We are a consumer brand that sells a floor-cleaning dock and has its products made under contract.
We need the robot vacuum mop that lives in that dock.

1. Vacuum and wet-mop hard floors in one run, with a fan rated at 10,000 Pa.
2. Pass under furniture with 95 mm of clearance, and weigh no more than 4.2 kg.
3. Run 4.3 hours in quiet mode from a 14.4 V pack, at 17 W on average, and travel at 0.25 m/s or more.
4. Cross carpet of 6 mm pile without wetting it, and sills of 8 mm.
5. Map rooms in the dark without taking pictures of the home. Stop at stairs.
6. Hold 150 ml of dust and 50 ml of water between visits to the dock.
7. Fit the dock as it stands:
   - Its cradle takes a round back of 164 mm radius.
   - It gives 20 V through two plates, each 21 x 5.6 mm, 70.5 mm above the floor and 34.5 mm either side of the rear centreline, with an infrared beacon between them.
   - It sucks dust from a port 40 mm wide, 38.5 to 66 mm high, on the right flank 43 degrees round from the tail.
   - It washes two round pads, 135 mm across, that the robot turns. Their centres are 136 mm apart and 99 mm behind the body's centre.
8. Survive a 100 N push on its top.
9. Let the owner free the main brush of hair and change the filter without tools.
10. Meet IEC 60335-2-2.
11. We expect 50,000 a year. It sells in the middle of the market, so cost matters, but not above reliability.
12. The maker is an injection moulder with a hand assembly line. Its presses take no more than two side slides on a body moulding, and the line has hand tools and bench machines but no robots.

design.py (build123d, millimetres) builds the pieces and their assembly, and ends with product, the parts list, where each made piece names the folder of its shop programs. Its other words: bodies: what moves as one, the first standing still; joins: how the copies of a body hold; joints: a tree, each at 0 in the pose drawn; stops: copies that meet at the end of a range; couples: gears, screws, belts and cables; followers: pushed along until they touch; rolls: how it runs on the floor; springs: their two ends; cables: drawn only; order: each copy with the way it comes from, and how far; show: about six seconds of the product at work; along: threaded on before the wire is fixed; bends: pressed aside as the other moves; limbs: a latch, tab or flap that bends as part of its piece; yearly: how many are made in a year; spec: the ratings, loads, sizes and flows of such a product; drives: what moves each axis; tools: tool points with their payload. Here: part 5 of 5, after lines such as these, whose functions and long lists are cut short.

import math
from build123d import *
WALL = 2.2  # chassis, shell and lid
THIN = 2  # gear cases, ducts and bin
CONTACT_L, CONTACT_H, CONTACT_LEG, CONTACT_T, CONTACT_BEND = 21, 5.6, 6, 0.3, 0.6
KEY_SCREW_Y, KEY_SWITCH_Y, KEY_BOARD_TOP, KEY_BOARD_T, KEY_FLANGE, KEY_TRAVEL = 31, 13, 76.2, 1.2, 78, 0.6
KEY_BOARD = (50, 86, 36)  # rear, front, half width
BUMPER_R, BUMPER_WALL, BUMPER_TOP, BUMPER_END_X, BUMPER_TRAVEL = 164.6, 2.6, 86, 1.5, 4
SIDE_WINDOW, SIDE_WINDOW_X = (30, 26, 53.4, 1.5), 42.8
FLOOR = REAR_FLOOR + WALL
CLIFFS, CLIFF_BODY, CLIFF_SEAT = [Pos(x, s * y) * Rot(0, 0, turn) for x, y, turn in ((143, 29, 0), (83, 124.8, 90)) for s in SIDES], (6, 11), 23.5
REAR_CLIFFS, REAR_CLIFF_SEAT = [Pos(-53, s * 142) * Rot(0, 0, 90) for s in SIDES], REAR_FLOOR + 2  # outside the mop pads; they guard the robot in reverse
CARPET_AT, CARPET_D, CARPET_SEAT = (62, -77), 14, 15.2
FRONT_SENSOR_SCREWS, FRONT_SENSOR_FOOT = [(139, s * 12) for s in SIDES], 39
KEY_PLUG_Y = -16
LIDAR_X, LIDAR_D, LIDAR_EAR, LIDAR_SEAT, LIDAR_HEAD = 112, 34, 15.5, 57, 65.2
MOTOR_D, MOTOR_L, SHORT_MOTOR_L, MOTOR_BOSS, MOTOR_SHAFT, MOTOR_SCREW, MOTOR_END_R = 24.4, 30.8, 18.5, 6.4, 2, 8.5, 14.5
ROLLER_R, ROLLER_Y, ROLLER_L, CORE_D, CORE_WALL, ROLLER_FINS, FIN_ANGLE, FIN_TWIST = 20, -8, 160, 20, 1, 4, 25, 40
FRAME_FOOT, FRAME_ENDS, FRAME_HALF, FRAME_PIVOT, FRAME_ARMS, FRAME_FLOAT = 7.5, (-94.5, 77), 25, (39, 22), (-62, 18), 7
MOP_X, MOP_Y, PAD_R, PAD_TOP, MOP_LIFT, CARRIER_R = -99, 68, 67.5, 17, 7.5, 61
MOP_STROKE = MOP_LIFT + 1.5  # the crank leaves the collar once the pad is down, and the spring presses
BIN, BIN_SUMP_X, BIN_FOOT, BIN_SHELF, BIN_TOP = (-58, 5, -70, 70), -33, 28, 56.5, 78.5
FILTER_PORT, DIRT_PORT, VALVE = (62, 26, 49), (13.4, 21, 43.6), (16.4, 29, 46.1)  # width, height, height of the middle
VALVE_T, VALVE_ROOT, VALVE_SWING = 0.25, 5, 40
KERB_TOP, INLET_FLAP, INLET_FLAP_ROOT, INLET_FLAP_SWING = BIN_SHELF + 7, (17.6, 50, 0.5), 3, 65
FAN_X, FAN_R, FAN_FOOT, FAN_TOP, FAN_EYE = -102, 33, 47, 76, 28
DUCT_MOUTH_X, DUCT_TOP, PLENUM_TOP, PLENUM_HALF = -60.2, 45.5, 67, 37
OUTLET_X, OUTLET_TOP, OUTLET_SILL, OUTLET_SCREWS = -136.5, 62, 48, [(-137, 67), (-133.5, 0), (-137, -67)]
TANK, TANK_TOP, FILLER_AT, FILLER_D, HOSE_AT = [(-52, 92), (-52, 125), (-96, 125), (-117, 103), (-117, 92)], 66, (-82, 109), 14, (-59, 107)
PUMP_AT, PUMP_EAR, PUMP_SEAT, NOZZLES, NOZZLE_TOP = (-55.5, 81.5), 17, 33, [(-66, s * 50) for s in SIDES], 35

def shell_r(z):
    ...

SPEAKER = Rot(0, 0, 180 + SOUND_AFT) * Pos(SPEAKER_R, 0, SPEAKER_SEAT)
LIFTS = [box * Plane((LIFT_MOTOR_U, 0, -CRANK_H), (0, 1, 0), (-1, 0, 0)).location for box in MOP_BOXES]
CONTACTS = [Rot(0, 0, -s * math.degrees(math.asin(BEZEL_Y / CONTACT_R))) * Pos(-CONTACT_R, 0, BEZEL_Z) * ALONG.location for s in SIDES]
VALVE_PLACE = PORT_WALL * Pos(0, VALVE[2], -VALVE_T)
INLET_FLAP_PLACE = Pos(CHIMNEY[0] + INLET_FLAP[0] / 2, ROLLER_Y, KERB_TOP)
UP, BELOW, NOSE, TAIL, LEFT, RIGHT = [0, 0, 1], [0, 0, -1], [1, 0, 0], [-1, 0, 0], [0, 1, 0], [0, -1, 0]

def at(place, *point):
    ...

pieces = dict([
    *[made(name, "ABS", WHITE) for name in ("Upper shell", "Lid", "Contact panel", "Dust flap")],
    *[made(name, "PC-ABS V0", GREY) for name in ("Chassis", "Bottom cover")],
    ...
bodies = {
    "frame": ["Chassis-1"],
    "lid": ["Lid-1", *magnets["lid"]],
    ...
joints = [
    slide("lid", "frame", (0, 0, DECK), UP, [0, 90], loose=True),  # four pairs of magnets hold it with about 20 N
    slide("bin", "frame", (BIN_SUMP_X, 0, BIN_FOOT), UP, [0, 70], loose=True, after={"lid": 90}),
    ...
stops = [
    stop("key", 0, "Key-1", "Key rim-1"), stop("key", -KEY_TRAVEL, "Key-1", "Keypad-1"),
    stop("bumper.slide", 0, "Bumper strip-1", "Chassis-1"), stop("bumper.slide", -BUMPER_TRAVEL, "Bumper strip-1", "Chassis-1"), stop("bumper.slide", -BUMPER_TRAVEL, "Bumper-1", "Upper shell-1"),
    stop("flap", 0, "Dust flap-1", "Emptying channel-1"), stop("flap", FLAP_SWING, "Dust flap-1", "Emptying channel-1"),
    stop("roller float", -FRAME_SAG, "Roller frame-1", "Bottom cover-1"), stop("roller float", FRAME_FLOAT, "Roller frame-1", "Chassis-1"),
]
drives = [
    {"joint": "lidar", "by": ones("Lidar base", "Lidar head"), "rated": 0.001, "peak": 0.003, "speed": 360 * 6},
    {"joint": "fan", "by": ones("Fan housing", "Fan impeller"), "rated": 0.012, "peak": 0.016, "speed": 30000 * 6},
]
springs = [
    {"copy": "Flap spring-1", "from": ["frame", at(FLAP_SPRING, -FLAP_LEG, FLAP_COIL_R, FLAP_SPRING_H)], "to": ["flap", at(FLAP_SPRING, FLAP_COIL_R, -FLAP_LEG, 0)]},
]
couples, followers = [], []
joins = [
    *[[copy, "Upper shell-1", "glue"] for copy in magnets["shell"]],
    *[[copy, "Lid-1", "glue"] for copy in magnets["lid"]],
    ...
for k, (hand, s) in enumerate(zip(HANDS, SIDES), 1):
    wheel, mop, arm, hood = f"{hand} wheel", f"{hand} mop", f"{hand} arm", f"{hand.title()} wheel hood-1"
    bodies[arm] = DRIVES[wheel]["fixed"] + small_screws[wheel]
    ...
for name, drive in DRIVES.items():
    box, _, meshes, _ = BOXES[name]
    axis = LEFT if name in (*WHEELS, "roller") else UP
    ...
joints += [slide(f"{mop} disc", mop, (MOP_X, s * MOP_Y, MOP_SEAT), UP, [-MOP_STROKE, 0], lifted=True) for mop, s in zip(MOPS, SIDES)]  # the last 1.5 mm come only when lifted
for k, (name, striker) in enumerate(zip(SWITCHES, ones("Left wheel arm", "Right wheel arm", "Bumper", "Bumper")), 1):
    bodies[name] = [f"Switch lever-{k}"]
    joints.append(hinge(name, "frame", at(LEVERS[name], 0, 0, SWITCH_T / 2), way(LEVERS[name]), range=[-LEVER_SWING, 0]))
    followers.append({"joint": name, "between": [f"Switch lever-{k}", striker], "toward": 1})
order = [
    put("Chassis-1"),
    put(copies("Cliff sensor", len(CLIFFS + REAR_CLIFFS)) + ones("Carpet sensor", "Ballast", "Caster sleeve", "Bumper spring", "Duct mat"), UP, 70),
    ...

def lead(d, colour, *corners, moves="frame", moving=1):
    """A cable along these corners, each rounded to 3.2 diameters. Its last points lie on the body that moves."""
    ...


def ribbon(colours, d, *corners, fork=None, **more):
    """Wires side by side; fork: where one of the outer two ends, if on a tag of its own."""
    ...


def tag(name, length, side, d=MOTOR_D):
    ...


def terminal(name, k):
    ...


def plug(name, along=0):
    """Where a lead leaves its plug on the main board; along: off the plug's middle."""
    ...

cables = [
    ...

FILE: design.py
    *ribbon("red black", 1, plug("left mop"), (52.5, 56, 67.5), (12, 82, 72), (-40, 88.5, 73), (-68.5, 82, 76), (-115.5, 63, 78), tag("left mop", MOTOR_L, 1), fork=tag("left mop", MOTOR_L, -1)),
    *ribbon("red black", 1, plug("right mop"), (45, -68, 65), (10, -81.5, 71.5), (-70, -82, 73), (-130.5, -40, 78.5), tag("right mop", MOTOR_L, -1), fork=tag("right mop", MOTOR_L, 1)),
    lead(2.4, "grey", plug("left lift"), (53, 38, 69), (12, 76.5, 72), (-40, 86, 71), (-72, 83, 71), (-120.5, 46.5, 63.5), at(LIFTS[0], 0, 5, -22)),
    lead(2.4, "grey", plug("right lift"), (44.5, -56.5, 69.5), (12, -77.5, 67.5), (-60, -79.5, 73), (-121.5, -45.5, 63), at(LIFTS[1], 0, 5, -22)),
    lead(2.4, "black", plug("fan"), (44.5, 2, 70), (7, 77.5, 74.5), (-40, 80, 74.5), (-61.5, 76, 73), (-85.5, 5, 75), (FAN_X + 11.5, 0, FAN_TOP - 1)),
    *ribbon("red black", 0.9, plug("pump"), (53, 26, 65), (10, 77.5, 69), (-40, 78, 71), (-54, 80.5, 70), (*PUMP_AT, PUMP_SEAT + 34)),
    *ribbon("red black", 0.9, plug("speaker"), (45, -46, 67.5), (11, -87, 73.5), (-47, -94, 73), (-49, -141, 73), at(SPEAKER, 0, 0, 20)),
    lead(1.4, "red", plug("charge", 1), (44.5, -35, 65.5), (21, -42, 71.5), (7.5, -77, 76), (-62, -79, 76.5), (-120.5, -14.5, 75.5), (-150, 16, 73.5), at(CONTACTS[0], -CONTACT_L / 2, CONTACT_H / 2, CONTACT_LEG - 1)),
    lead(1.4, "black", plug("charge", -1), (44.5, -37.5, 67), (30.5, -58, 71.5), (12, -77.5, 73), (-59, -77.5, 73.5), (-126, -16, 73.5), (-147.5, -17, 73), at(CONTACTS[1], CONTACT_L / 2, CONTACT_H / 2, CONTACT_LEG - 1)),
    *ribbon("red white black", 0.7, plug("dock"), (44.5, -26, 65.5), (26, -27, 69), (5.5, -83, 70), (-69, -81.5, 72), (-118, -25, 71), (-147.5, -5.5, 71.5), (WALL + 5.3 - shell_r(72), 0, 72)),
    *ribbon("red white yellow black", 0.7, plug("keys"), (45, -16, 65.5), (35, -9, 63), (13, -9, 57), (13, -37, 57), (34, -37, 57), (34, -20, 59), (38, -17, 77.6),
            (KEY_BOARD[0], KEY_PLUG_Y, KEY_BOARD_TOP + 1.4)),  # a loop lets it be plugged in under the raised shell
    lead(2.4, "grey", plug("lidar"), (LIDAR_X, -30, 58.6), (LIDAR_X, -LIDAR_D / 2, 58.6)),
    *ribbon("red white yellow black", 0.7, plug("front sensor"), (142, 31.5, 58), (148, 26, FRONT_SENSOR_FOOT + 13)),
    *ribbon("red white black", 0.7, plug("carpet"), (105, -70, 58), (103, -70, 50), (75, -74, 44), (62.5, -77, 36), (*CARPET_AT, CARPET_SEAT + 10)),
    *ribbon("red blue white black", 0.6, plug("left loom", 3), (122, 85.5, 58), (88, 120, 42), at(CLIFFS[2], 0, -2, CLIFF_SEAT + 4)),
    *ribbon("red blue white black", 0.6, plug("left loom", -3), (127, 81.5, 58.5), (136.5, 57, 47), (141, 37.5, 33.5), at(CLIFFS[0], 0, 0, CLIFF_SEAT + 4)),
    *ribbon("yellow black", 0.7, plug("left loom"), (123.5, 82, 58), (126, 77, 50.5), terminal("left bumper switch", -1), fork=terminal("left bumper switch", 0)),
    *ribbon("green black", 0.7, plug("left loom", 4.5), (120, 86, 58.5), (78, 105, 59), (51.5, 117, 59.5), (50, 118, 59), terminal("left drop switch", 0), fork=terminal("left drop switch", -1)),
    *ribbon("red blue white black", 0.6, plug("right loom"), (91.5, -95, 57.5), (88, -121, 44), at(CLIFFS[3], 0, -2, CLIFF_SEAT + 4)),
    *ribbon("red blue white black", 0.6, plug("right loom", 4.5), (96.5, -91, 58.5), (123, -82, 54), (140, -46.5, 43.5), (142, -36, 34), at(CLIFFS[1], 0, 0, CLIFF_SEAT + 4)),
    *ribbon("yellow black", 0.7, plug("right loom", 2.5), (94.5, -88, 58.5), (122, -76, 46), terminal("right bumper switch", -1), fork=terminal("right bumper switch", 0)),
    *ribbon("green black", 0.7, plug("right loom", -4.5), (86, -95, 58.5), (71.5, -104.5, 59), (54, -115.5, 59.5), (51.5, -117.5, 59), terminal("right drop switch", 0), fork=terminal("right drop switch", -1)),
    *ribbon("red white black", 0.6, plug("right loom", -2.5), (88.5, -92, 60.5), (114, -93, 60), (112, -103, 56), (73.5, -132, 57), (65, -139, 57), (58, -146, 57.5),
            (SIDE_WINDOW_X + 6.5, -150.6, 58), moves="bumper"),  # a loop lets it be plugged in before the bumper goes on
    *ribbon("red blue white black", 0.6, plug("left rear cliff"), (52.5, 64, 68), (12, 93, 73), (-47, 95.5, 73), (-53.5, 136.5, 73), (-53.5, 136.5, 36), at(REAR_CLIFFS[0], 0, 0, REAR_CLIFF_SEAT + 4)),
    *ribbon("red blue white black", 0.6, plug("right rear cliff"), (50.5, -76, 66), (12, -92.5, 70.8), (-50, -97, 70.8), (-53.5, -136.5, 70.8), (-53.5, -136.5, 36),
            at(REAR_CLIFFS[1], 0, 0, REAR_CLIFF_SEAT + 4)),  # it passes between the speaker and the wheel spring's post
    lead(3, "white", (*HOSE_AT, FLOOR + 4), (*HOSE_AT, 78), (PUMP_AT[0] + 10, PUMP_AT[1], 78), (PUMP_AT[0] + 10, PUMP_AT[1], PUMP_SEAT + 17)),
    lead(3, "white", (PUMP_AT[0] - 10, PUMP_AT[1] + 3, PUMP_SEAT + 17), (-67, 78.5, 58.5), (-69.5, 67, 61.5), (-68.5, 61.5, 56.5), (*NOZZLES[0], NOZZLE_TOP)),
    lead(3, "white", (PUMP_AT[0] - 10, PUMP_AT[1] - 3, PUMP_SEAT + 17), (-65.5, 70, 60.5), (-65, 40, 70), (-66, -41.5, 69.5), (*NOZZLES[1], NOZZLE_TOP)),
]


def cleaning(turns):
    """The angles of brush, roller, lidar and fan after so many turns of the side brush."""
    return {"side brush": 360 * turns, "roller": 1440 * turns, "lidar": 720 * turns, "fan": 3600 * turns}


TOUCHDOWN = round(math.degrees(math.acos(1 - 2 * MOP_LIFT / MOP_STROKE)))

product = {
    "name": "Robot vacuum mop with lidar and two lifting mop discs",
    "yearly": 50000,
    "pieces": pieces,
    "bodies": bodies,
    "joins": joins,
    "joints": joints,
    "stops": stops,
    "couples": couples,
    "followers": followers,
    "springs": springs,
    "bends": [["Bumper spring-1", "Bumper-1"], ["Keypad-1", "Key-1"], ["Inlet boot-1", "Dust bin-1"], ["Inlet boot-1", "Chassis-1"]],
    "limbs": [{"name": "bin valve", "of": "Bin valve-1", "box": [[-VALVE[0], -VALVE[1], -1], [VALVE[0], VALVE[1] / 2 - VALVE_ROOT, 2]],
               "at": at(VALVE_PLACE, 0, VALVE[1] / 2 - VALVE_ROOT, VALVE_T), "axis": TAIL, "range": [0, VALVE_SWING]},
              {"name": "inlet flap", "of": "Inlet flap-1", "box": [[-INLET_FLAP[0], -INLET_FLAP[1], -1], [INLET_FLAP[0] / 2 - INLET_FLAP_ROOT, INLET_FLAP[1], 2]],
               "at": at(INLET_FLAP_PLACE, INLET_FLAP[0] / 2 - INLET_FLAP_ROOT, 0, INLET_FLAP[2]), "axis": LEFT, "range": [0, INLET_FLAP_SWING]}],
    "rolls": {"along": NOSE, "wheels": [["left wheel", "Tyre-1"], ["right wheel", "Tyre-2"], ["caster roll", "Caster roller-1"]]},
    "drives": drives,
    "tools": [{"on": "Dust bin-1", "at": [BIN_SUMP_X - 6, 0, BIN_FOOT + THIN], "payload_kg": 0.15}],
    "cables": cables,
    "order": order,
    "show": [
        {"move": {"key": -KEY_TRAVEL}, "seconds": 0.2},
        {"move": {"key": 0, "left lift": TOUCHDOWN, "right lift": TOUCHDOWN}, "seconds": 0.8},
        {"move": {"roll": 400, "left mop": -1800, "right mop": 1800, **cleaning(6)}, "seconds": 2.6, "steady": True},
        {"move": {"bumper.slide": -BUMPER_TRAVEL}, "seconds": 0.2},
        {"move": {"bumper.slide": 0, "left lift": 0, "right lift": 0, "caster swivel": 180}, "seconds": 0.7},
        {"move": {"roll": 0, **cleaning(9)}, "seconds": 1.6, "steady": True},
    ],
    "spec": {"grams": 3700, "size": [None, 330, 86], "volts": 14.4, "watts": 17, "run_hours": 4.3, "flows": [
        {"of": "air", "bar": 0.1, "in": [-16, ROLLER_Y, FRAME_FOOT + 2], "out": [BIN_SUMP_X - 6, 0, BIN_SHELF + 8], "open": {"inlet flap": INLET_FLAP_SWING}, "bore": 8},  # floor to filter
        {"of": "air", "bar": 0.1, "in": [DUCT_MOUTH_X - 3, 0, FILTER_PORT[2]], "out": [OUTLET_X - 20, 0, (OUTLET_SILL + OUTLET_TOP) / 2], "bore": 8},  # filter to exhaust
    ]},
}
